Subject: 32 A cable connector for site power leads

We build extension leads for building sites, farms and docks. We need our own 400 V, 32 A connector for the live end of the lead: a four-pole socket with a sprung lid. We expect to fit 100,000 a year and want a works cost below €5 complete.

It must take any IEC 60309-2 3P+E, 6h plug: three 6 mm pins and an 8 mm earth pin, at 90 degrees on a 25 mm circle. The plug's skirt is 57.3 mm outside, fits round a core of about 47 mm and needs 45 to 46 mm of depth behind the core's face. Its key has a rounded nose and is 6 mm wide and 5.9 mm high. Earth must connect at least 3 mm before the phases. Plugging or unplugging may take 150 N at most, and no finger may reach a live part. Temperature rise at 32 A: 50 K at most.

Our rubber cables are 12 to 20 mm over the sheath, with conductors of 2.5 to 6 mm². A 100 N pull must not reach the terminals. Fitters rewire on site with a screwdriver, and nothing live may be reachable without one.

The lid must open at least 100 degrees, shut unaided, hold a mated plug in, and last 50,000 openings. It should need 2 to 8 N at its tip. People lean on open lids, so allow 50 N there.

It lives outdoors: IP44 when mated or shut, and dropped on concrete from 1 m. Keep it under 350 g, and no more than 55 mm across at the cable end for a gloved hand.

Our works moulds plastics and rubber, and has automatic lathes, mills, presses and die casting. Local firms do plating, springs, cold heading, sheet metal and fasteners.

The designer's answer:

## What the plug and the user impose

The plug fixes the front end, so the free choices are the shell, the contacts, the lid drive and the cable end.

- **Plugging:** 150 N at most, pushing the contacts back or pulling them forward.
- **Cable:** 100 N rearward, kept off the terminals.
- **Open lid:** 50 N at the tip, about 84 mm from the hinge: 50 × 84 = 4,200 N mm at the stop.
- **Current:** 32 A through every phase contact.

## A shell that opens for wiring but keeps rain out

| Choice | Option | Verdict |
|---|---|---|
| Shell | Die-cast aluminium | The shroud and grip tubes hold about 60 cm³. At 1.5 g/cm³ more than plastic, that adds about 90 g to 301 g and breaks the 350 g limit. It would also need earthing. |
| | Phenolic | Too brittle for drops on concrete. |
| | Thermoplastic | Chosen. |
| Opening | Two halves, split lengthwise | Two seams of 86 mm to seal along the grip. |
| | Grip screwed on from behind | Chosen: one round joint with one ring. |
| Cable hold | Bought gland | Costs more than two small mouldings. |
| | Saddle and bar inside the grip | Chosen. |

The red housing carries the shroud, a 2.5 mm floor, the hinge ears and a 54 × 2 mm thread. The grip engages it for 6.8 mm, or 3.4 turns. A ring of 2 mm cord sits in a 1.75 mm gap, so it is squeezed 12.5%. A screw through a lug locks the grip, outside the seal, so the terminals can only be reached with a tool.

A straight grip at its front diameter of 59 mm would miss the 55 mm limit. It therefore tapers to 44 mm and flares to 48 mm at the tail.

## Meeting the plug without exposing the phases

The bore is 59.1 mm at the mouth and 58.3 mm at the floor, so draft still leaves about 0.5 mm all round the skirt. The insulator's face lies 45.5 mm ahead of the floor.

Each phase mouth is 13.6 mm wide and 8 mm deep, then narrows to a 7.2 mm throat. A 12 mm finger stops there; the contact begins 10.5 mm behind the throat's edge. The earth contact stands 6 mm further forward than the phases.

## Contacts that stay tight at a brass price

Beryllium copper would hold its spring force unaided, but costs several times as much as free-cutting brass. The cost aim settles it: turned brass sleeves with two tines, and a small steel band round each pair.

I estimate 20 N from a tine and 15 N from the band, both to be tested. Plugging then takes 4 sleeves × 2 tines × 35 N × friction of 0.2 to 0.3 = 56 to 84 N.

A phase sleeve's tines are thinnest at the band's groove, with 14.6 mm² between them: 32 / 14.6 = 2.2 A/mm².

Each sleeve's shoulder is trapped between floor and carrier with 0.2 mm of float, so it can find its pin. The floor takes the pull of unplugging. The carrier takes the thrust and passes it to four screws.

## A lid spring in very little room

A torsion spring round the hinge pin needs no outside linkage. In a hinge 4.4 mm narrower, 13 turns of 1.3 mm wire would give about 130 N mm shut: 130 / 83 = 1.6 N at the tip, lifted straight off the mouth. Winding them up to 2 N would raise the stress at the 120 degree stop from about 1,260 to 1,440 MPa and cost the spring its life.

The cheeks and ears therefore stand far enough apart for about 14 turns of 1.5 mm wire on an 11.7 mm mean diameter. The coil is 22.9 mm long and the lid's cheeks leave 23.3 mm there, so no turn can be added.

At about 1.58 N mm per degree and 130 degrees of preload, less about 15 of play, it gives 115 × 1.58 = 182 N mm shut: 182 / 83 = 2.2 N at the tip. At the stop it gives 182 + 120 × 1.58 = 372 N mm, or 4.5 N, and the wire sees about 1,240 MPa.

Two heels on the lid's arm meet blocks beside the ears. They bear about 10.3 mm from the pin, so 4,200 / 10.3 = 408 N, shared over 9.0 mm²: 45 MPa. The blocks' unfilled PA6 yields at about that stress when moist, so heels and blocks must overlap further before release.

## Cable pull that bypasses the terminals

The saddle hooks onto the carrier, so a pull runs through saddle, carrier and screws into the housing. The bar is reversible: its humped side closes on thin sheaths, its flat side on thick ones. At 20 mm the screw heads near the grip's wall, and the sheath is squeezed to about 18.7 mm.

## Pieces, materials and processes

| Piece | Material | Process and what it asks |
|---|---|---|
| Housing | PA6 V0 | Injection moulded, parted along its sides; ears open along a side pull |
| Insulator, spring bush | PA6 V0 | Injection moulded; the insulator is cored from behind |
| Carrier, saddle, clamp bar | PA6-GF30 V0 | Injection moulded; drafted bosses, no slides for the saddle's barbs |
| Lid | PA6-GF30 V0 | Injection moulded; side pins form hinge hole and spring slot |
| Grip | ABS V0 | Injection moulded in side dies round an unscrewing core |
| Grommet | TPE | Injection moulded |
| 3 phase sleeves, earth sleeve | Brass C360, nickel plated | Turned from both ends, cross-tapped, slit, plated, then closed |
| 4 sleeve bands | Stainless spring steel 301 | Cropped and wrapped from strip |
| Lid spring | Stainless spring steel 301 | Coiled, loaded so that it winds tighter |
| Hinge pin | Brass C260 | Cold headed, end rolled over in place |
| Gasket | Closed-cell EPDM foam | Die cut, self-adhesive |

At 100,000 a year the moulds are spread thinly, so screw bosses, hooks and the thread are moulded in.

**Bought:** eight M4 × 8 terminal screws; tapping screws, four 3.5 × 16, two 3.5 × 19 and one 2.9 × 13; one 51 × 2 mm ring, greased.

## Building from the contacts outward

1. Push the bands over the sleeves and start the terminal screws.
2. Stand the sleeves in the carrier, lower the housing over them and drive two screws through its floor.
3. Add the insulator and its two face screws.
4. Stick the gasket into the lid, hook in the spring with its bush, hold the lid between the ears with the spring wound, and fit and roll the pin.
5. Hook on the saddle; add the bar and its screws.
6. Fit the ring, and the grommet in the grip. Screw the grip on and lock it.

The fitter removes only the lock screw and grip to reach the terminals and clamp.

## Verdict against the request

| Target | Verdict |
|---|---|
| Plug fit | Met by dimension: 45.5 mm depth, bore 58.3 to 59.1 mm, core 46.4 to 47.2 mm; keyway 0.5 mm deeper and wider than the key at its tightest |
| Earth first by 3 mm | Met: 6 mm |
| Plugging force up to 150 N | To be tested; estimate 56 to 84 N |
| Finger safety | Met: 7.2 mm phase throats |
| Rise up to 50 K | To be tested |
| Sheath 12 to 20 mm | Met, with the largest squeezed 1.3 mm between the faces and more at the teeth |
| Conductors 2.5 to 6 mm² | Met by dimension: the screws stop 0.75 mm short of the 4.5 mm bore's wall, which leaves 4.26 − 2.52 = 1.7 mm² under them, so they close even on 2.5 mm² of bare strands; the hold is to be tested |
| 100 N cable pull | To be tested |
| Live parts only with a tool; screwdriver rewiring | Met |
| Lid opens 100 degrees | Met: 120 |
| Lid force 2 to 8 N | Not yet shown: 2.2 N at the start, rising to 4.5 N, but the start is under a tenth above 2 N and the play is estimated; work out the spring's torque tolerance and the lid's weight before ordering springs |
| Lid shuts unaided; 50,000 openings; 50 N at the tip | To be tested, with the stop's bearing area enlarged first; the wire has little reserve, so its fatigue life between about 610 MPa shut and 1,240 MPa open must be calculated before release |
| Lid holds the plug | To be tested: try the catch on real plugs before tooling |
| IP44 | To be tested; the gasket is squeezed least at the keyway, about 30% |
| 1 m drop | To be tested |
| Under 350 g | Met: 301 g |
| Up to 55 mm at the cable end | Met: 48 mm |
| Below €5 | Not costed; brass contacts, moulded-in fixings and the saddle clamp serve it |

design.py (build123d, millimetres) builds the pieces and their assembly, and ends with product, the parts list, where each made piece names the folder of its shop programs. Its other words: bodies: what moves as one, the first standing still; joins: how the copies of a body hold; joints: a tree, each at 0 in the pose drawn; after: joints that move first; holds_by: the pair that keeps a setting, or hand, or load; flexible: thin and springy; stops: copies that meet at the end of a range; springs: their two ends; order: each copy with the way it comes from, and how far; show: about six seconds of the product at work; stands: false if it is held, hung or bolted down; set: formed after fitting; comes_out: pulls right out; posed: set so for the photo, and falls to its stop; yearly: how many are made in a year; spec: the ratings, loads, sizes and flows of such a product; turn: leaves its place by turning; tools: tool points with their payload.

FILE: design.py
"""Cable connector, 32 A, 3P+E, 6h, IP44. Mouldings lie along z with the mouth at z = 0 and the hinge toward +y."""
from math import acos, atan2, cos, degrees, hypot, radians, sin, tan

from build123d import *


DRAFT = 0.5
SLOPE = tan(radians(DRAFT))
PLAY = 0.3  # between mouldings
POINT = tan(radians(31))  # cone of a 118 degree drill

# Socket face to IEC 60309-2, 32 A 3P+E, earth at 6h
PITCH_R, PHASE_PIN, EARTH_PIN = 12.5, 6, 8
POLES = {0: PHASE_PIN, 90: PHASE_PIN, 180: PHASE_PIN, 270: EARTH_PIN}
BORE_R, INSULATOR_R, FACE_Z, FLOOR_Z = 29.55, 23.2, -3, -48.5
KEYWAY_W, KEYWAY_Y, KEYWAY_WALL = 7.4, 35.5, 1.6
MOUTH_R, MOUTH_DEPTH, RIM_LEAD = 6.8, 8, 0.8
FIXINGS = [(-PITCH_R, -PITCH_R), (PITCH_R, -PITCH_R)]
FLOOR_FIXINGS = [(x, -y) for x, y in FIXINGS]  # under the insulator
FIXING_R, SEAT_Z, BOSS_Z = 4, -39, -42  # wells for ISO 7049 ST3.5 heads
PILOT_R, CLEAR_R, BOSS_R = 1.45, 1.9, 3.7  # for 3.5 thread-forming screws

# Housing and grip
SHROUD_R, SHOULDER_R, SHOULDER_Z = 31.2, 32.2, -51
THREAD_D, THREAD_PITCH, THREAD_Z, SPIGOT_Z, SPIGOT_R = 54, 2, -55.2, -62, 23.4
SEAL_D, SEAL_CORD, SEAL_BORE, SEAL_Z, SEAL_LEAD = 51, 2, 54.5, -52.5, 0.55
GRIP_R, WAIST_Z, NECK_R, NECK_Z, TAIL_R, TAIL_Z = 29.4, -80, 22, -125, 23.8, -137
RIBS, RIB_Z, RIB_PITCH, RIB_HEIGHT, SEAM_HEIGHT, SEAM_ARC = 5, -89, 8.6, 0.3, 0.15, 1
LOCK_X, LOCK_BOSS_R, LUG_R, LUG_T, LUG_ARC = 33, 3, 3.6, 3, 20  # lock screw on the far side
LOCK_D, LOCK_L, LOCK_PITCH, LOCK_PILOT, LOCK_DEPTH = 2.9, 13, 1.3, 2.4, 11
LIP_R, LIP_T, BOOT_L = 15, 2.5, 16  # lip for the grommet

# Hinge and lid
HINGE = Vector(42.6, -13.4)  # y, z
EAR_IN, EAR_OUT, EAR_R, EAR_FOOT_Z = 13.8, 16.4, 6.5, -33
PIN_D, PIN_HOLE, PIN_HEAD_D, PIN_HEAD_T, PIN_HOLLOW, PIN_HOLLOW_L = 4, 4.25, 6.4, 1.2, 3, 2
LID_R, LID_TIP_R, LID_TIP_W, LID_CROWN, DOME_R, LID_WALL, SKIRT_Z = 32.9, 40, 32, 6, 500, 2.2, -2.5
SKIRT_EDGE = [(-43, 1.2), (-22, SKIRT_Z)]  # the skirt rises toward the tip
PANEL_W, PANEL_H, PANEL_Y, PANEL_DEPTH = 33, 23, -1.5, 0.3
ARM_W, CHEEK_T, KNUCKLE_R, ARM_ROOT = 27.3, 2.1, 6, (32.4, 4.8)
LID_POSE, LID_OPEN = 77, 120
GASKET_T, GASKET_Z, GASKET_R, GASKET_WEB = 2, 1.4, 26, 3.1
CATCH_Y, CATCH_W, CATCH_T, CATCH_Z = 32, 6, 3, -4.6
WIRE, COIL_R, COIL_PITCH, COIL_TURNS, PRELOAD = 1.5, 5.85, 1.52, 14, 130  # about 180 N mm shut and 370 fully open
FIXED_LEG, LEG_LEAN, LID_LEG, KNEE, HOOK_R = 10.5, 13, 2, 59, 2.8
SLOT_AT, SLOT_L, SLOT_ANGLE = 10.4, 5, 130
COIL_ANGLE = 360 * COIL_TURNS + LEG_LEAN + KNEE - SLOT_ANGLE
COIL_X, COIL_OUT = COIL_PITCH * (COIL_ANGLE + LID_POSE) / 720, COIL_R + WIRE / 2
BUSH_D, BUSH_L, WEB_Z = 9.4, ARM_W - 2 * CHEEK_T - PLAY, HINGE.Y + COIL_OUT + 0.7
STOP_Y, STOP_Z, HEEL, HEEL_TAIL, SEAT_ALONG = 33.6, -8.8, 3, (-11, -4), (14.5, 7.8, 7)  # the lid's stop and the spring's seat

# Contacts
NOSE = {PHASE_PIN: 28.5, EARTH_PIN: 34.5}  # the earth makes first and breaks last
THROAT_Z = {pin: SHOULDER_Z + nose + 1 for pin, nose in NOSE.items()}
TINE_T, TERMINAL_T, TERMINAL_L, FLOAT = 1, 2, 28.5, 0.2
BORE_PLAY, CLOSED = 0.1, 0.18  # reamed over the pin's size, then each tine's tip is closed
REAMING, BORE_END, SLIT_W, SLIT_END, EDGE, ENTRY = 0.2, 2, 1, 6, 0.3, 0.5
WIRE_BORE, WIRE_DEPTH, SCREW_D, SCREW_L, SCREW_IN, SCREWS_AT = 4.5, 17, 4, 8, 1.5, (4.5, 13)
BAND_T, BAND_W, BAND_AT, BAND_SUNK, BAND_ANGLE, BAND_LEG = 0.4, 4, 2, 0.2, 214, 0.6
BAND_SHIFT = {pin: CLOSED * (1 - (BAND_AT + BAND_W / 2) / (nose - SLIT_END)) for pin, nose in NOSE.items()}
BAND_R = {pin: pin / 2 + TINE_T - BAND_SUNK - BAND_SHIFT[pin] for pin in NOSE}

# Carrier, and clamp for sheaths of 12 to 20
PLATE_Z, PLATE_T, PLATE_R, NOTCH_R = SHOULDER_Z - TERMINAL_L - FLOAT, 2.4, 25, 22.7
CLAMP_Z, CLAMP_TURN, CLAMP_X, CABLE_R, CRADLE, SADDLE_H, SADDLE_T, SADDLE_BOSS = -103, 45, 13.5, 10, 14, 24, 4.8, 17.5
BAR_W, BAR_T, BAR_HUMP, BAR_SLOT, TOOTH_H, TOOTH_AT = 10, 4.5, 3.5, 2.6, 1, 3
LEG_W, LEG_T, BARB = 7, 2.3, 0.8

UP, DOWN = (Align.CENTER, Align.CENTER, Align.MIN), (Align.CENTER, Align.CENTER, Align.MAX)


def turned(*points, arc=360):
    """A solid of revolution about z through (r, z) or (r, z, corner radius)."""
    with BuildPart() as body:
        with BuildSketch(Plane.XZ) as section:
            Polygon(*[p[:2] for p in points], align=None)
            for r, z, radius in [p for p in points if len(p) == 3]:
                fillet(section.vertices().sort_by_distance((r, z))[0], radius)
        revolve(revolution_arc=arc)
    return body.part


def post(r, z0, z1, lean=-SLOPE):
    """A drafted round of radius r at z0."""
    return turned((0, z0), (r, z0), (r + lean * abs(z1 - z0), z1), (0, z1))


def polar(r, angle):
    return Vector(r * cos(radians(angle)), r * sin(radians(angle)))


def tangent(centre, r, point, side):
    """Where a line from the point touches the circle."""
    way = Vector(point) - centre
    return centre + polar(r, degrees(atan2(way.Y, way.X) + side * acos(r / way.length)))


def pole(angle, z=0):
    return Rot(Z=angle) * Pos(PITCH_R, 0, z)


def keyway(*sections):
    """A round-nosed rib toward -y through sections (z, width, reach, corner radius)."""
    with BuildPart() as rib:
        for z, width, reach, corner in sections:
            with BuildSketch(Plane.XY.offset(z)) as outline:
                Rectangle(width, reach, align=(Align.CENTER, Align.MAX))
                fillet(outline.vertices().group_by(Axis.Y)[0], corner)
        loft()
    return rib.part


def make_housing():
    front, sink = HINGE.Y + EAR_R, -FLOOR_Z * SLOPE
    foot, collar = (25.5, EAR_FOOT_Z), (SEAL_BORE - PLAY) / 2
    with BuildPart() as ear:
        with BuildSketch(Plane.YZ.offset(EAR_IN)):
            Polygon(foot, tangent(HINGE, EAR_R, foot, 1), (HINGE.X, front), (foot[0], front + 0.3), align=None)
            with Locations(HINGE):
                Circle(EAR_R)
        extrude(amount=EAR_OUT - EAR_IN)
        draft(ear.faces().filter_by(Axis.X), Plane.ZX.offset(SHROUD_R), DRAFT)
        fillet(ear.faces().sort_by(Axis.X)[-1].edges(), 0.8)
    with BuildPart() as housing:
        add(turned((0, 0), (SHROUD_R, 0, 0.4), (SHOULDER_R, SHOULDER_Z - 0.1, 0.8), (0, SHOULDER_Z - 0.1)))
        rib = (KEYWAY_W + 2 * KEYWAY_WALL, KEYWAY_Y + KEYWAY_WALL, 4.4)
        add(keyway((0, *rib), (SHOULDER_Z, *rib)))
        # Boss for the lock screw
        with Locations((LOCK_X, 0, SHOULDER_Z)):
            add(turned((0, -0.1), (LOCK_BOSS_R, -0.1), (LOCK_BOSS_R, LOCK_DEPTH + 2, 2.5), (0, LOCK_DEPTH + 2)))
            add(post(LOCK_PILOT / 2, -0.1, LOCK_DEPTH), mode=Mode.SUBTRACT)
        # The shoulder is drafted both ways from the seam
        with BuildSketch(Plane.YZ):
            Polygon((0, SHOULDER_Z), (-50, SHOULDER_Z + 50 * SLOPE), (0, SPIGOT_Z), (50, SHOULDER_Z + 50 * SLOPE), align=None)
        extrude(amount=50, both=True, mode=Mode.SUBTRACT)
        # Threaded spigot with the seal's groove
        add(turned((0, FLOOR_Z), (collar, FLOOR_Z), (collar, SEAL_Z), (SEAL_D / 2, SEAL_Z), (SEAL_D / 2, THREAD_Z), (THREAD_D / 2, THREAD_Z),
                   (THREAD_D / 2, SPIGOT_Z), (SPIGOT_R + 0.1, SPIGOT_Z), (SPIGOT_R, SHOULDER_Z), (0, SHOULDER_Z)))
        add([ear.part, ear.part.mirror(Plane.YZ)])
        # A rib with a sloping seat for the spring's leg, and a block at each ear for the lid's heels
        low, edge, high = (HINGE + polar(COIL_OUT, 90 + LEG_LEAN) - polar(along, LEG_LEAN) for along in SEAT_ALONG)
        slope = [(STOP_Y, STOP_Z + 0.2), (STOP_Y - 1.4, front - 0.1), (foot[0], front - 0.1)]
        block = [(foot[0], HINGE.Y + HEEL), (STOP_Y, HINGE.Y + HEEL), *slope]
        seat = [low, high, (high.X - 0.5, front - 0.1), slope[-1]]
        for x, half, section in ((0, EAR_IN + 1, [low, edge, *slope]), (COIL_X - 3.6, 4, seat), (EAR_IN - 0.6, 1.6, block), (0.6 - EAR_IN, 1.6, block)):
            with BuildSketch(Plane.YZ.offset(x)):
                Polygon(*section, align=None)
            extrude(amount=half, both=True)
        # Bore and keyway for the plug's skirt, IEC 60309-2
        add(turned((0, 0), (BORE_R, 0), (BORE_R - sink, FLOOR_Z, 0.4), (0, FLOOR_Z)), mode=Mode.SUBTRACT)
        add(keyway((0, KEYWAY_W, KEYWAY_Y, 2.8), (FLOOR_Z, KEYWAY_W - 2 * sink, KEYWAY_Y - sink, 2.8 - sink)), mode=Mode.SUBTRACT)
        # The lead-in narrows the rim to a sealing lip
        add(post(BORE_R + RIM_LEAD, 0, -4 * RIM_LEAD, -0.5), mode=Mode.SUBTRACT)
        add(keyway(*[(2 * (grow - RIM_LEAD), KEYWAY_W + 2 * grow, KEYWAY_Y + grow, 2.8 + grow) for grow in (RIM_LEAD, -RIM_LEAD)]), mode=Mode.SUBTRACT)
        # Sleeves, screws and the carrier's long bosses pass through the floor
        with BuildSketch(Plane.XY.offset(SHOULDER_Z)):
            for angle, pin in POLES.items():
                with Locations(pole(angle)):
                    Circle(pin / 2 + TINE_T + 0.3)
            with Locations(FIXINGS):
                Circle(BOSS_R - 0.1)
            with Locations(FLOOR_FIXINGS):
                Circle(CLEAR_R)
        extrude(amount=FLOOR_Z - SHOULDER_Z, mode=Mode.SUBTRACT)
        # A cross of ribs lengthens the creepage between the terminals
        with Locations([Pos(Z=SHOULDER_Z) * Rot(Z=angle) for angle in (45, 135)]):
            Box(2 * PITCH_R, 1.4, 2.5, align=DOWN)
        with Locations((0, HINGE.X, HINGE.Y)):
            Cylinder(PIN_HOLE / 2, 3 * EAR_OUT, rotation=(0, 90, 0), mode=Mode.SUBTRACT)
    return housing.part


def make_insulator():
    wall, ceiling, cup = 1.8, FACE_Z - 2, FACE_Z - MOUTH_DEPTH
    foot = INSULATOR_R + (FACE_Z - FLOOR_Z) * SLOPE
    with BuildPart() as insulator:
        add(turned((0, FACE_Z), (INSULATOR_R, FACE_Z, 1.2), (foot, FLOOR_Z), (foot - wall, FLOOR_Z), (INSULATOR_R - wall, ceiling), (0, ceiling)))
        # Cored from behind, with a tube for each sleeve and screw
        with BuildSketch(Plane.XY.offset(ceiling)):
            with Locations((0, -PITCH_R)):
                Rectangle(2 * PITCH_R, 5)
        extrude(amount=ceiling - FLOOR_Z, dir=(0, 0, -1), taper=DRAFT)
        with Locations(FIXINGS):
            add(post(FIXING_R + 1.1, ceiling, FLOOR_Z))
        for angle, pin in POLES.items():
            with Locations(pole(angle)):
                add(post(pin / 2 + 3.4, ceiling, FLOOR_Z))
                if pin == PHASE_PIN:
                    add(post(MOUTH_R + 1.1, ceiling, cup - 1.5))
        for angle, pin in POLES.items():
            throat, room, roof = pin / 2 + 0.6, pin / 2 + TINE_T + 0.6, THROAT_Z[pin]
            lead_in = [(MOUTH_R - 0.1, cup), (throat + 1, cup), (throat, cup - 1)] if pin == PHASE_PIN else [(throat + 0.1, FACE_Z - 2)]
            with Locations(pole(angle)):
                add(turned((0, FACE_Z), (MOUTH_R, FACE_Z), *lead_in, (throat - 0.1, roof), (room, roof),
                           (room + 0.3, FLOOR_Z), (0, FLOOR_Z)), mode=Mode.SUBTRACT)
        with Locations(FIXINGS):
            add(post(FIXING_R, FACE_Z, SEAT_Z), mode=Mode.SUBTRACT)
            add(post(CLEAR_R, SEAT_Z, BOSS_Z, 0), mode=Mode.SUBTRACT)
            add(post(BOSS_R - 0.15, FLOOR_Z, BOSS_Z), mode=Mode.SUBTRACT)
    return insulator.part


def make_carrier():
    height, wall, channel = SHOULDER_Z - PLATE_Z, 1.9, 8.4
    with BuildPart() as carrier:
        add(post(PLATE_R, PLATE_Z, PLATE_Z - PLATE_T))
        # A square of webs ties the pockets to the four bosses
        for grow, lean, mode in ((2, 1, Mode.ADD), (-2, -1, Mode.SUBTRACT)):
            with BuildSketch(Plane.XY.offset(PLATE_Z)):
                Rectangle(2 * PITCH_R + grow, 2 * PITCH_R + grow)
            extrude(amount=height, taper=lean * DRAFT, mode=mode)
        # A pocket for each terminal, open outward between barriers that key its screws
        for angle, pin in POLES.items():
            pocket = pin / 2 + TERMINAL_T + FLOAT
            for grow, reach, lean, mode in ((wall, 9.9, 1.5, Mode.ADD), (0, 12, -1.5, Mode.SUBTRACT)):
                with Locations(pole(angle)):
                    add(post(pocket + grow, PLATE_Z, SHOULDER_Z, -lean * SLOPE), mode=mode)
                with BuildSketch(pole(angle, PLATE_Z)):
                    Rectangle(reach, channel + 2 * grow, align=(Align.MIN, Align.CENTER))
                extrude(amount=height, taper=lean * DRAFT, mode=mode)
            with Locations(pole(angle, SHOULDER_Z)):
                Cone(pocket, pocket + 0.7, 2, align=DOWN, mode=Mode.SUBTRACT)
            with Locations(pole(angle, PLATE_Z)):
                Cone(WIRE_BORE / 2 + 1.5, WIRE_BORE / 2 + 0.5, PLATE_T, align=DOWN, mode=Mode.SUBTRACT)
        # Two bosses seat on the floor; two pass it and end short of the insulator, so that their screws always clamp
        for places, top in ((FLOOR_FIXINGS, SHOULDER_Z), (FIXINGS, BOSS_Z - PLAY)):
            tip = BOSS_R - (top - PLATE_Z) * SLOPE
            with Locations(places):
                add(turned((0, PLATE_Z), (BOSS_R, PLATE_Z), (tip, top - 1), (tip - 0.6, top), (0, top)))
                add(post(PILOT_R, top, top - 14.5), mode=Mode.SUBTRACT)
                add(post(2.1, PLATE_Z - PLATE_T, top - 16.5), mode=Mode.SUBTRACT)
        # Notches for the saddle's legs
        with BuildSketch(Plane.XY.offset(PLATE_Z)):
            with PolarLocations(NOTCH_R, 2, CLAMP_TURN):
                Rectangle(5, LEG_W + PLAY, align=(Align.MIN, Align.CENTER))
        extrude(amount=-PLATE_T, mode=Mode.SUBTRACT)
    return carrier.part


def make_grip():
    waist, root, inside = GRIP_R - 0.2, THREAD_D / 2 - 1.1, TAIL_Z + LIP_T
    outside = [(GRIP_R, SHOULDER_Z), (waist, WAIST_Z, 40), (NECK_R, NECK_Z, 4), (TAIL_R, NECK_Z - 5, 5), (TAIL_R, TAIL_Z, 3)]
    seam = turned(*[(r + SEAM_HEIGHT, *rest) for r, *rest in outside], (NECK_R - 1.5, TAIL_Z), (NECK_R - 1, NECK_Z), (waist - 1, WAIST_Z),
                  (GRIP_R - 1, SHOULDER_Z), arc=SEAM_ARC)
    with BuildPart() as grip:
        add(turned(*outside, (LIP_R, TAIL_Z), (LIP_R, inside), (NECK_R - 2.2, inside, 1), (NECK_R - 2, NECK_Z + 3),
                   (root - 0.25, WAIST_Z - 7), (root, SPIGOT_Z - 1), (THREAD_D / 2, SPIGOT_Z - 1),
                   (THREAD_D / 2, THREAD_Z), (SEAL_BORE / 2, THREAD_Z), (SEAL_BORE / 2, SEAL_Z), (SEAL_BORE / 2 + SEAL_LEAD, SHOULDER_Z)))
        for k in range(RIBS):
            z = RIB_Z - k * RIB_PITCH
            r = waist + (NECK_R - waist) * (z - WAIST_Z) / (NECK_Z - WAIST_Z)
            with BuildSketch(Plane.XZ):
                with Locations(Pos(r, z) * Rot(Z=-degrees(atan2(waist - NECK_R, WAIST_Z - NECK_Z))) * Pos(X=RIB_HEIGHT - 1)):
                    Ellipse(1, 2.6)
            revolve()
        with PolarLocations(0, 2, -SEAM_ARC / 2):
            add(seam)
        # Lug for the lock screw; the thread is timed to bring it over the housing's boss
        with BuildSketch(Plane.XY.offset(SHOULDER_Z)):
            foot = polar(GRIP_R - 0.2, LUG_ARC)
            flank = tangent(Vector(LOCK_X, 0), LUG_R, foot, -1)
            Polygon((GRIP_R - 1, 0), (flank.X, 0), flank, foot, align=None)
            mirror(about=Plane.XZ)
            with Locations((LOCK_X, 0)):
                Circle(LUG_R)
                Circle((LOCK_D + PLAY) / 2, mode=Mode.SUBTRACT)
        extrude(amount=LUG_T, dir=(0, 0, -1))
    return grip.part


def lid_outline(inset):
    corner = polar(LID_TIP_R, -degrees(acos(LID_TIP_W / 2 / LID_TIP_R)))
    flank = tangent(Vector(), LID_R, corner, 1)
    with BuildSketch() as plan:
        with BuildLine():
            ThreePointArc(flank, (0, LID_R), (-flank.X, flank.Y))
            ThreePointArc(corner, (0, -LID_TIP_R), (-corner.X, corner.Y))
            mirror(Line(flank, corner), Plane.YZ)
        make_face()
        fillet(plan.vertices().group_by(Axis.Y)[0], 4)
        if inset:
            offset(amount=-inset)
    return plan.sketch


def dome(crown):
    """The ball whose top, at crown, is the lid's curve."""
    with BuildPart() as ball:
        with Locations((0, 0, crown - DOME_R)):
            Sphere(DOME_R, rotation=(90, 0, 0))
    return ball.part


def web_end():
    """Where the arm's back opens for the spring's coil."""
    root = Vector(ARM_ROOT)
    slope = tangent(HINGE, KNUCKLE_R, root, -1) - root
    return root + slope * ((WEB_Z - root.Y) / slope.Y)


def lid_arm():
    """A sloping web between two cheeks, drafted both ways from the skirt's edge."""
    (y, z), half = ARM_ROOT, ARM_W / 2
    chin, back = (STOP_Y + 0.5, STOP_Z + PLAY), tangent(HINGE, KNUCKLE_R, ARM_ROOT, -1)
    with BuildPart() as arm:
        with BuildSketch(Plane.YZ):
            Polygon(back, ARM_ROOT, (y - 4, z), (y - 4, SKIRT_Z), (SHROUD_R - 0.8, SKIRT_Z), (SHROUD_R - 0.3, SKIRT_Z - 2.5), chin,
                    tangent(HINGE, KNUCKLE_R, chin, 1), align=None)
            with Locations(HINGE):
                Circle(KNUCKLE_R)
            # Heels that meet the housing's blocks
            with Locations(Pos(HINGE) * Rot(Z=LID_OPEN)):
                Polygon((0, HEEL), (-11.6, HEEL), HEEL_TAIL, (-1, -5.9), align=None)
        extrude(amount=ARM_W, both=True)
        with BuildSketch(Plane.XY.offset(SKIRT_Z)):
            Rectangle(ARM_W, 120)
        extrude(amount=30, both=True, taper=DRAFT, mode=Mode.INTERSECT)
        with BuildPart(mode=Mode.SUBTRACT):
            with BuildSketch(Plane.XY.offset(SKIRT_Z)):
                Rectangle(ARM_W - 2 * CHEEK_T, 120)
            extrude(amount=30, dir=(0, 0, -1), taper=-DRAFT)
            with BuildSketch(Plane.YZ):
                Polygon(web_end() - Vector(2.4, 0), (60, WEB_Z), (60, z), (y - 3.5, z), align=None)
            extrude(amount=half, both=True, mode=Mode.SUBTRACT)
        with Locations((0, HINGE.X, HINGE.Y)):
            Cylinder(PIN_HOLE / 2, ARM_W, rotation=(0, 90, 0), mode=Mode.SUBTRACT)
        add(hook_slot(ARM_W), mode=Mode.SUBTRACT)
    return arm.part


def hook_slot(length):
    """The slot in the near cheek that takes the spring's hook."""
    with BuildPart() as slot:
        with BuildSketch(Plane.YZ.offset(CHEEK_T + PLAY - ARM_W / 2)):
            with Locations(HINGE + polar(SLOT_AT, SLOT_ANGLE)):
                SlotOverall(SLOT_L, WIRE + 0.2, rotation=SLOT_ANGLE)
        extrude(amount=-length)
    return slot.part


def make_lid():
    facing = tangent(HINGE, KNUCKLE_R, ARM_ROOT, -1) - HINGE
    arm_back = Plane((0, *ARM_ROOT), z_dir=(0, facing.X, facing.Y))
    with BuildPart() as lid:
        with BuildSketch(Plane.XY.offset(SKIRT_Z)):
            add(lid_outline(0))
        extrude(amount=10, taper=4)
        add(dome(LID_CROWN), mode=Mode.INTERSECT)
        fillet(lid.faces().filter_by(GeomType.SPHERE).edges(), 0.8)
        split(bisect_by=arm_back, keep=Keep.BOTTOM)
        add(lid_arm())
        with BuildSketch(Plane.XY.offset(SKIRT_Z)):
            add(lid_outline(1.2))
        extrude(amount=GASKET_Z - SKIRT_Z, taper=2, mode=Mode.SUBTRACT)
        with BuildSketch(Plane.YZ):
            Polygon((SKIRT_EDGE[0][0], SKIRT_Z), *SKIRT_EDGE[::-1], align=None)
        extrude(amount=LID_R, both=True, mode=Mode.SUBTRACT)
        # Ring for the gasket and hollow crown
        add(post(GASKET_R, GASKET_Z, -0.6, 0))
        add(post(GASKET_R - 1.4, SKIRT_Z, LID_CROWN, -3 * SLOPE) & dome(LID_CROWN - LID_WALL), mode=Mode.SUBTRACT)
        # Catch for the plug's lug; with the lid shut it stands in the keyway
        with BuildPart():
            add(keyway((GASKET_Z, CATCH_W, CATCH_Y + CATCH_T, 2.2), (CATCH_Z, CATCH_W - 0.2, CATCH_Y + CATCH_T / 2, 1)))
            split(bisect_by=Plane((0, -CATCH_Y, GASKET_Z), z_dir=(0, -1, SLOPE)))
        # Rating panel
        with BuildPart(mode=Mode.SUBTRACT):
            with Locations((0, PANEL_Y)):
                Box(PANEL_W, PANEL_H, 10, align=UP)
            add(dome(LID_CROWN - PANEL_DEPTH), mode=Mode.SUBTRACT)
    return lid.part


def make_gasket():
    """Self-adhesive sponge that follows the rim round the keyway, clear of the catch and the plug's lug."""
    notch, reach = CATCH_W + 0.4, CATCH_Y + CATCH_T + 0.2
    with BuildPart() as gasket:
        with BuildSketch():
            for r, web, mode in ((SHROUD_R, GASKET_WEB, Mode.ADD), (GASKET_R, 0, Mode.SUBTRACT)):
                Circle(r + 0.1, mode=mode)
                RectangleRounded(notch + 2 * web, reach + web, 2.4 + web, align=(Align.CENTER, Align.MAX), mode=mode)
        extrude(amount=GASKET_T)
    return gasket.part


def make_hinge_pin():
    """Semi-tubular rivet, its hollow end rolled over."""
    end, r, hollow = 2 * EAR_OUT, PIN_D / 2, PIN_HOLLOW / 2
    return turned((0, -PIN_HEAD_T), (PIN_HEAD_D / 2, -PIN_HEAD_T, 0.5), (PIN_HEAD_D / 2, 0), (r, 0), (r, end), (3, end),
                  (3, end + 0.8, 0.6), (hollow, end + 0.8, 0.7), (hollow, end - PIN_HOLLOW_L), (0, end - PIN_HOLLOW_L))


def make_spring_bush():
    """Arbor that keeps the coil centred on the hinge pin."""
    lean = BUSH_L / 2 * SLOPE
    return turned((PIN_HOLE / 2, 0), (PIN_HOLE / 2 + lean, -BUSH_L / 2), (BUSH_D / 2 - lean, -BUSH_L / 2, 0.5), (BUSH_D / 2, 0),
                  (BUSH_D / 2 - lean, BUSH_L / 2, 0.5), (PIN_HOLE / 2 + lean, BUSH_L / 2))


def spring_path():
    """Fixed leg, coil along +z, and a leg that turns outward and hooks into the lid's cheek, wound as the open lid holds them."""
    turn = COIL_ANGLE + LID_POSE
    rise = Vector(0, 0, 2 * COIL_X)
    leave, way, out = polar(COIL_R, turn) + rise, polar(1, turn + 90), polar(1, turn + 90 - KNEE)
    knee = leave + way * LID_LEG
    hook = knee + polar(HOOK_R, turn) - polar(HOOK_R, turn - KNEE)
    with BuildLine() as path:
        Line((COIL_R, -FIXED_LEG), (COIL_R, 0))
        Helix(COIL_PITCH, rise.Z, COIL_R)
        Line(leave, knee)
        TangentArc(knee, hook, tangent=way)
        TangentArc(hook, hook + (out + (0, 0, 1)) * HOOK_R, tangent=out)
    return path.wire()


def make_lid_spring():
    path = spring_path()
    with BuildPart() as spring:
        with BuildSketch(Plane(path @ 0, z_dir=path % 0)):
            Circle(WIRE / 2)
        sweep(path=path)
    return spring.part


def sleeve(pin, closed=CLOSED):
    """Two tines that lean in and bear on the pin with their crowns, and a pillar terminal; the mouth is at z = 0."""
    nose, end, root = -NOSE[pin], -NOSE[pin] - TERMINAL_L, SLIT_END - NOSE[pin]
    outer, body, bore = pin / 2 + TINE_T, pin / 2 + TERMINAL_T, (pin + BORE_PLAY) / 2
    floor, wire, drill = nose + BORE_END, WIRE_BORE / 2, bore - REAMING / 2
    with BuildPart() as tine:
        with BuildSketch(Plane.XY.offset(root)):
            Circle(outer)
            Circle(bore, mode=Mode.SUBTRACT)
            split(bisect_by=Plane.YZ.offset(SLIT_W / 2))
        extrude(amount=hypot(closed, root), dir=Vector(-closed, 0, -root).normalized())
        with Locations((-closed, 0)):
            add(post(bore + ENTRY, 0, -1, -1), mode=Mode.SUBTRACT)
            add(turned((outer - EDGE, 0), (outer + 1, 0), (outer + 1, -1 - EDGE)), mode=Mode.SUBTRACT)
        with BuildSketch(Pos(-BAND_SHIFT[pin] if closed else 0, 0, -BAND_AT)):
            Circle(body)
            Circle(outer - BAND_SUNK, mode=Mode.SUBTRACT)
        extrude(amount=-BAND_W - FLOAT, mode=Mode.SUBTRACT)
    with BuildPart() as contact:
        add(turned((0, floor - 0.5 - drill * POINT), (drill, floor - 0.5), (drill, floor), (bore, floor), (bore, root), (outer, root),
                   (outer, nose, 0.2), (body - EDGE, nose), (body, nose - EDGE), (body, end + EDGE), (body - EDGE, end),
                   (wire + ENTRY, end), (wire, end + ENTRY), (wire, end + WIRE_DEPTH), (0, end + WIRE_DEPTH + wire * POINT)))
        with PolarLocations(0, 2):
            add(tine.part)
        with Locations([Location((0, 0, end + at), (0, 90, 0)) for at in SCREWS_AT]):
            Cylinder(SCREW_D / 2, 2 * body, align=UP, mode=Mode.SUBTRACT)
    return contact.part


def make_phase_sleeve():
    return sleeve(PHASE_PIN)


def make_earth_sleeve():
    return sleeve(EARTH_PIN)


def band(pin):
    """Split spring band that presses the tines together."""
    r, half = BAND_R[pin] + BAND_T / 2, BAND_ANGLE / 2
    with BuildPart() as clip:
        with BuildSketch():
            with BuildLine():
                bow = CenterArc((0, 0), r, -half, BAND_ANGLE)
                mirror(PolarLine(bow @ 1, BAND_LEG, half + 90), Plane.XZ)
            trace(line_width=BAND_T)
        extrude(amount=BAND_W, dir=(0, 0, 1))
    return clip.part


def make_phase_band():
    return band(PHASE_PIN)


def make_earth_band():
    return band(EARTH_PIN)


def tooth(length):
    """A blunt ridge across the cable, along x, that points toward +y."""
    with BuildPart() as ridge:
        with BuildSketch(Plane.ZX):
            Rectangle(2 * TOOTH_H, length)
        extrude(amount=TOOTH_H, taper=35)
    return ridge.part


def cradle():
    """The room that the cable takes in the saddle, with a tooth across its bottom."""
    centre, mouth = Vector(0, CRADLE - CABLE_R), (CABLE_R + 0.1, 0)
    side = tangent(centre, CABLE_R, mouth, 1)
    with BuildPart() as room:
        with BuildSketch():
            Polygon(mouth, side, (-side.X, side.Y), (-mouth[0], 0), align=None)
            with Locations(centre):
                Circle(CABLE_R)
        extrude(amount=BOSS_R + 1, both=True)
        add(Pos(Y=CRADLE + 0.05) * Rot(Z=180) * tooth(2 * CABLE_R), mode=Mode.SUBTRACT)
    return room.part


def make_saddle():
    """A cradle on two barbed legs that hook over the carrier's plate; the grip's wall keeps them hooked."""
    front, notch = PLATE_Z - CLAMP_Z, NOTCH_R + 0.05
    rear, outer = front - PLATE_T - PLAY, notch + LEG_T
    with BuildPart() as saddle:
        with BuildSketch(Plane.XZ):
            Polygon((CLAMP_X + 2.6, 1.5), (outer, rear - 3), (outer, front + 3.5), (notch + 0.6, front + 3.5), (NOTCH_R - BARB, front + 1),
                    (NOTCH_R - BARB, front), (notch, front), (notch, rear), (notch - 1.2, rear), (notch - 1.2, rear - 2.5), (CLAMP_X - 0.4, 2.5), align=None)
            mirror(about=Plane.YZ)
        extrude(amount=LEG_W, dir=(0, 1, 0), taper=DRAFT)
        with BuildPart():
            with BuildSketch(Plane.ZX):
                Rectangle(SADDLE_T, 2 * CABLE_R + 3)
            extrude(amount=SADDLE_H + 1, taper=DRAFT)
            with Locations((0, LEG_W / 2)):
                Cylinder(SADDLE_H - LEG_W / 2, 2 * SADDLE_T, mode=Mode.INTERSECT)
        with Locations([Location((x, 0, 0), (-90, 0, 0)) for x in (-CLAMP_X, CLAMP_X)]):
            add(post(BOSS_R, 0, SADDLE_BOSS))
            add(post(PILOT_R, 0, SADDLE_BOSS), mode=Mode.SUBTRACT)
        add(cradle(), mode=Mode.SUBTRACT)
    return saddle.part


def make_clamp_bar():
    """Reversible: its flat side clamps sheaths of 16 to 20, its humped side 12 to 16; its teeth stand either side of the saddle's."""
    depth, hump = BAR_T + BAR_HUMP, CABLE_R - 0.5
    with BuildPart() as bar:
        with BuildSketch(Plane.XZ):
            SlotCenterToCenter(2 * CLAMP_X, BAR_W)
        extrude(amount=depth, taper=1)
        with BuildSketch():
            Polygon((hump, -BAR_T), (hump - 2, -depth), (2 * CLAMP_X, -depth), (2 * CLAMP_X, -BAR_T), align=None)
            mirror(about=Plane.YZ)
        extrude(amount=BAR_W, both=True, mode=Mode.SUBTRACT)
        with BuildSketch(Plane.XZ):
            SlotOverall(2 * hump - 5, BAR_SLOT)
        extrude(amount=depth, taper=DRAFT, mode=Mode.SUBTRACT)
        with Locations((0, 0, -TOOTH_AT), (0, 0, TOOTH_AT)):
            add([side * tooth(2 * hump - 5) for side in (Pos(), Pos(Y=-depth) * Rot(Z=180))])
        with Locations((-CLAMP_X, 0), (CLAMP_X, 0)):
            Cylinder(CLEAR_R, 3 * BAR_T, rotation=(90, 0, 0), mode=Mode.SUBTRACT)
    return bar.part


def make_grommet():
    """Conical boot, cut back to suit the cable; its groove pinches the grip's lip."""
    seat, squeeze = LIP_R + 0.5, 0.4
    return turned((seat + 0.4, LIP_T + 2), (seat + 1.5, LIP_T), (seat, LIP_T), (seat, squeeze), (seat + 2.5, squeeze), (seat + 2.3, -2), (seat - 1, -2),
                  (7.5, -BOOT_L, 1), (5.2, -BOOT_L), (5.2, 1 - BOOT_L), (seat - 2.5, -0.5), (seat - 2.2, LIP_T + 2))


def pan_screw(d, length, head_d, head_h, point):
    """Pan head screw with a cross recess; point: (radius, length) of its tip."""
    with BuildPart() as screw:
        add(turned((0, -length), (point[0], -length), (d / 2, point[1] - length), (d / 2, 0), (head_d / 2, 0), (head_d / 2, head_h, head_h / 2), (0, head_h)))
        with Locations(Pos(Z=head_h), Pos(Z=head_h) * Rot(Z=90)):
            Box(d, d / 4, 0.6 * head_h, align=DOWN, mode=Mode.SUBTRACT)
    return screw.part


def make_terminal_screw():
    return pan_screw(SCREW_D, SCREW_L, 8, 3.1, (1.55, 0.5))


def make_face_screw():
    return pan_screw(3.5, 16, 6.6, 2.9, (0.35, 2.8))


def make_clamp_screw():
    return pan_screw(3.5, 19, 6.6, 2.9, (0.35, 2.8))


def make_lock_screw():
    return pan_screw(LOCK_D, LOCK_L, 5.5, 2.4, (0.3, 2.3))


def make_grip_seal():
    return Torus((SEAL_D + SEAL_CORD) / 2, SEAL_CORD / 2)


# The connector lies along x on its keyway
AXIS_H = KEYWAY_Y + KEYWAY_WALL
BODY = Pos(Z=AXIS_H) * Plane.YZ.location
PIVOT = Pos(0, HINGE.X, HINGE.Y)
LID = BODY * PIVOT * Rot(X=-LID_POSE) * PIVOT.inverse()
SPRING = BODY * PIVOT * Pos(X=COIL_X) * Rot(Y=-90) * Rot(Z=-LEG_LEAN)
CLAMP = BODY * Pos(Z=CLAMP_Z) * Rot(Z=CLAMP_TURN) * Pos(Y=-LEG_W / 2)
MOUTHS = [BODY * pole(angle, SHOULDER_Z + NOSE[pin]) for angle, pin in POLES.items()]
ON_TINES = {pin: Pos(0, shift, -BAND_AT - BAND_W - FLOAT / 2) * Rot(Z=90) for pin, shift in BAND_SHIFT.items()}


def spot(frame, *point):
    return list((frame * Pos(*point)).position)


def outward(angle):
    return [0, *list(polar(1, angle))[:2]]


if __name__ == "__main__":
    phase_sleeve, phase_band = make_phase_sleeve(), make_phase_band()
    terminal_screw, face_screw, clamp_screw = make_terminal_screw(), make_face_screw(), make_clamp_screw()
    terminals = [BODY * pole(angle, SHOULDER_Z - TERMINAL_L + at) * Pos(X=SCREW_L - SCREW_IN) * Rot(Y=90) for angle in POLES for at in SCREWS_AT]
    assembly = Compound(children=[
        BODY * make_housing(),  # Housing-1
        BODY * make_insulator(),  # Insulator-1
        BODY * make_carrier(),  # Carrier-1
        *[mouth * phase_sleeve for mouth in MOUTHS[:3]],  # Phase sleeve
        MOUTHS[3] * make_earth_sleeve(),  # Earth sleeve-1
        *[mouth * ON_TINES[PHASE_PIN] * phase_band for mouth in MOUTHS[:3]],  # Phase band
        MOUTHS[3] * ON_TINES[EARTH_PIN] * make_earth_band(),  # Earth band-1
        *[place * terminal_screw for place in terminals],  # Terminal screw
        *[BODY * Pos(x, y, SEAT_Z) * face_screw for x, y in FIXINGS],  # Face screw
        *[BODY * Pos(x, y, FLOOR_Z) * face_screw for x, y in FLOOR_FIXINGS],  # Carrier screw
        CLAMP * make_saddle(),  # Saddle-1
        CLAMP * make_clamp_bar(),  # Clamp bar-1
        *[CLAMP * Pos(x, -BAR_T) * Rot(X=90) * clamp_screw for x in (-CLAMP_X, CLAMP_X)],  # Clamp screw
        BODY * Pos(Z=(SEAL_Z + THREAD_Z) / 2) * make_grip_seal(),  # Grip seal-1
        BODY * make_grip(),  # Grip-1
        BODY * Pos(LOCK_X, 0, SHOULDER_Z - LUG_T) * Rot(X=180) * make_lock_screw(),  # Lock screw-1
        BODY * Pos(Z=TAIL_Z) * make_grommet(),  # Grommet-1
        LID * make_lid(),  # Lid-1
        LID * Pos(Z=GASKET_Z - GASKET_T) * make_gasket(),  # Gasket-1
        SPRING * make_lid_spring(),  # Lid spring-1
        BODY * PIVOT * Rot(Y=90) * make_spring_bush(),  # Spring bush-1
        BODY * PIVOT * Pos(X=EAR_OUT) * Rot(Y=-90) * make_hinge_pin(),  # Hinge pin-1
    ])

FRONT, REAR = [1, 0, 0], [-1, 0, 0]
SLEEVES = ["Phase sleeve-1", "Phase sleeve-2", "Phase sleeve-3", "Earth sleeve-1"]
LOCK_OUT = 18 * 360
UNDER_CLAMP = outward(CLAMP_TURN - 90)
THREAD = {"d": THREAD_D, "pitch": THREAD_PITCH, "from": [0, 0, THREAD_Z]}
MALE_THREAD = {"male": True, **THREAD, "to": [0, 0, SPIGOT_Z]}
FEMALE_THREAD = {"male": False, **THREAD, "to": [0, 0, SPIGOT_Z - 1]}
RED, WHITE = "#b5141e plastic", "#ece7e1 plastic"

product = {
    "name": "Industrial cable connector, 32 A 3P+E",
    "yearly": 100000,
    "pieces": {
        "Housing": {"folder": "housing", "material": "PA6 V0", "finish": RED, "threads": [MALE_THREAD]},
        "Insulator": {"folder": "insulator", "material": "PA6 V0", "finish": RED},
        "Carrier": {"folder": "carrier", "material": "PA6-GF30 V0", "finish": "black plastic"},
        "Phase sleeve": {"folder": "phase_sleeve", "material": "brass C360", "finish": "nickel"},
        "Earth sleeve": {"folder": "earth_sleeve", "material": "brass C360", "finish": "nickel"},
        "Phase band": {"folder": "phase_band", "material": "stainless spring steel 301", "finish": "stainless steel", "flexible": True},
        "Earth band": {"folder": "earth_band", "material": "stainless spring steel 301", "finish": "stainless steel", "flexible": True},
        "Saddle": {"folder": "saddle", "material": "PA6-GF30 V0", "finish": WHITE},
        "Clamp bar": {"folder": "clamp_bar", "material": "PA6-GF30 V0", "finish": WHITE},
        "Grip": {"folder": "grip", "material": "ABS V0", "finish": WHITE, "threads": [FEMALE_THREAD]},
        "Grommet": {"folder": "grommet", "material": "TPE", "finish": WHITE},
        "Lid": {"folder": "lid", "material": "PA6-GF30 V0", "finish": RED},
        "Gasket": {"folder": "gasket", "material": "foam", "finish": "black rubber"},  # closed-cell EPDM sponge, about 17 kPa at 25%
        "Lid spring": {"folder": "lid_spring", "material": "stainless spring steel 301", "finish": "blackened steel", "flexible": True},
        "Spring bush": {"folder": "spring_bush", "material": "PA6 V0", "finish": RED},
        "Hinge pin": {"folder": "hinge_pin", "material": "brass C260", "finish": "brass", "set": True},
        "Terminal screw": {"bought": "ISO7045 M4x8"},
        "Face screw": {"bought": "TAPPING 3.5x16"},
        "Carrier screw": {"bought": "TAPPING 3.5x16"},
        "Lock screw": {"bought": "TAPPING 2.9x13"},
        "Clamp screw": {"bought": "TAPPING 3.5x19"},
        "Grip seal": {"bought": "ORING 51x2"},  # fitted with silicone grease
    },
    "bodies": {"body": ["Housing-1"], "lid": ["Lid-1", "Gasket-1"], "grip": ["Grip-1", "Grommet-1"], "lock": ["Lock screw-1"]},
    "joins": [["Hinge pin-1", "Housing-1", "stake"],  # rolled over outside the ear: captive, but free to turn
              ["Gasket-1", "Lid-1", "glue"], ["Saddle-1", "Carrier-1", "snap"], ["Grommet-1", "Grip-1", "snap"],
              *[[name.replace("sleeve", "band"), name, "snap"] for name in SLEEVES]],
    "joints": [
        {"name": "lid", "type": "hinge", "on": "body", "moves": "lid", "at": spot(BODY * PIVOT, 0, 0, 0), "axis": [0, -1, 0],
         "range": [-LID_POSE, LID_OPEN - LID_POSE], "holds_by": "hand", "posed": True},
        {"name": "grip", "type": "screw", "on": "body", "moves": "grip", "at": spot(BODY, 0, 0, THREAD_Z), "axis": REAR, "pitch": THREAD_PITCH,
         "range": [0, 1800], "comes_out": True, "after": {"lock": LOCK_OUT}, "holds_by": ["Lock screw-1", "Grip-1"]},
        {"name": "lock", "type": "screw", "on": "body", "moves": "lock", "at": spot(BODY, LOCK_X, 0, SHOULDER_Z), "axis": REAR, "pitch": LOCK_PITCH,
         "range": [0, LOCK_OUT], "comes_out": True},
    ],
    "stops": [{"joint": "lid", "at": -LID_POSE, "between": ["Gasket-1", "Housing-1"]},
              {"joint": "lid", "at": LID_OPEN - LID_POSE, "between": ["Lid-1", "Housing-1"]},
              {"joint": "grip", "at": 0, "between": ["Grip-1", "Housing-1"]}],
    "springs": [{"copy": "Lid spring-1", "from": ["body", spot(SPRING, *spring_path() @ 0)], "to": ["lid", spot(SPRING, *spring_path() @ 1)]}],
    "order": [
        *[{"group": name, "steps": [{"put": [name]}, {"put": [name.replace("sleeve", "band")], "from": FRONT, "travel": 10},
                                    {"put": [f"Terminal screw-{2 * k + n}" for n in (1, 2)], "from": outward(angle), "travel": 10}]}
          for k, (name, angle) in enumerate(zip(SLEEVES, POLES))],
        {"put": ["Carrier-1"]},
        *[{"put": ["@" + name], "from": FRONT, "travel": 40} for name in SLEEVES],
        {"put": ["Housing-1"], "from": FRONT, "travel": 50},
        {"put": ["Carrier screw-1", "Carrier screw-2"], "from": FRONT, "travel": 70},
        {"put": ["Insulator-1"], "from": FRONT, "travel": 55},
        {"put": ["Face screw-1", "Face screw-2"], "from": FRONT, "travel": 60},
        {"group": "spring", "steps": [{"put": ["Lid spring-1"]}, {"put": ["Spring bush-1"], "from": [0, 1, 0], "travel": 27}]},
        {"group": "lid", "steps": [{"put": ["Lid-1"]}, {"put": ["Gasket-1"], "from": [-cos(radians(LID_POSE)), 0, -sin(radians(LID_POSE))], "travel": 10},
                                   {"put": ["@spring"], "turn": {"at": spot(SPRING, *spring_path() @ 1), "axis": [0, -1, 0], "angle": 90},
                                    "path": [[0, 3, 0], [0, 0, -20]]}]},  # hooked into the cheek, then swung in
        {"put": ["@lid"], "from": [0, 0, 1], "travel": 30},  # a jig holds the spring wound up
        {"put": ["Hinge pin-1"], "from": [0, 1, 0], "travel": 40},
        {"put": ["Saddle-1"], "from": REAR, "travel": 15},
        {"put": ["Clamp bar-1"], "from": UNDER_CLAMP, "travel": 15},
        {"put": ["Clamp screw-1", "Clamp screw-2"], "from": UNDER_CLAMP, "travel": 25},
        {"put": ["Grip seal-1"], "from": REAR, "travel": 65},
        {"group": "grip", "steps": [{"put": ["Grip-1"]}, {"put": ["Grommet-1"], "from": REAR, "travel": 10}]},
        {"put": ["@grip"], "from": REAR, "travel": 65},  # screwed on for the last 3.4 turns
        {"put": ["Lock screw-1"], "from": REAR, "travel": 20},
    ],
    "show": [{"move": {"lid": -LID_POSE}, "seconds": 1.2}, {"move": {"lid": LID_OPEN - LID_POSE}, "seconds": 2.2},
             {"move": {"lid": -LID_POSE}, "seconds": 1}, {"move": {"lid": 0}, "seconds": 1.6}],
    "stands": False,
    "spec": {"mates": [["Housing-1", "CEE 32 4 socket", spot(BODY, 0, 0, FACE_Z), FRONT]],
             "swap": {"pull": REAR, "grip": "Grip-1", "release": "lid", "live": False, "tools": False},  # unplugging; opening the grip takes a screwdriver
             "volts": 400, "amps": 32, "hz": 50, "ka": 10, "watts_lost": 2, "ip": 44, "grams": 301,  # 10 kA only behind a 32 A fuse, IP44 only mated or shut
             "loads": [{"on": "Saddle-1", "newtons": 100, "way": REAR, "at": spot(CLAMP, 0, CRADLE, 0)},
                       {"on": "Carrier-1", "newtons": 150, "way": REAR, "at": spot(BODY, 0, 0, PLATE_Z)}, {"joint": "lid", "newtons": 50}]},
}
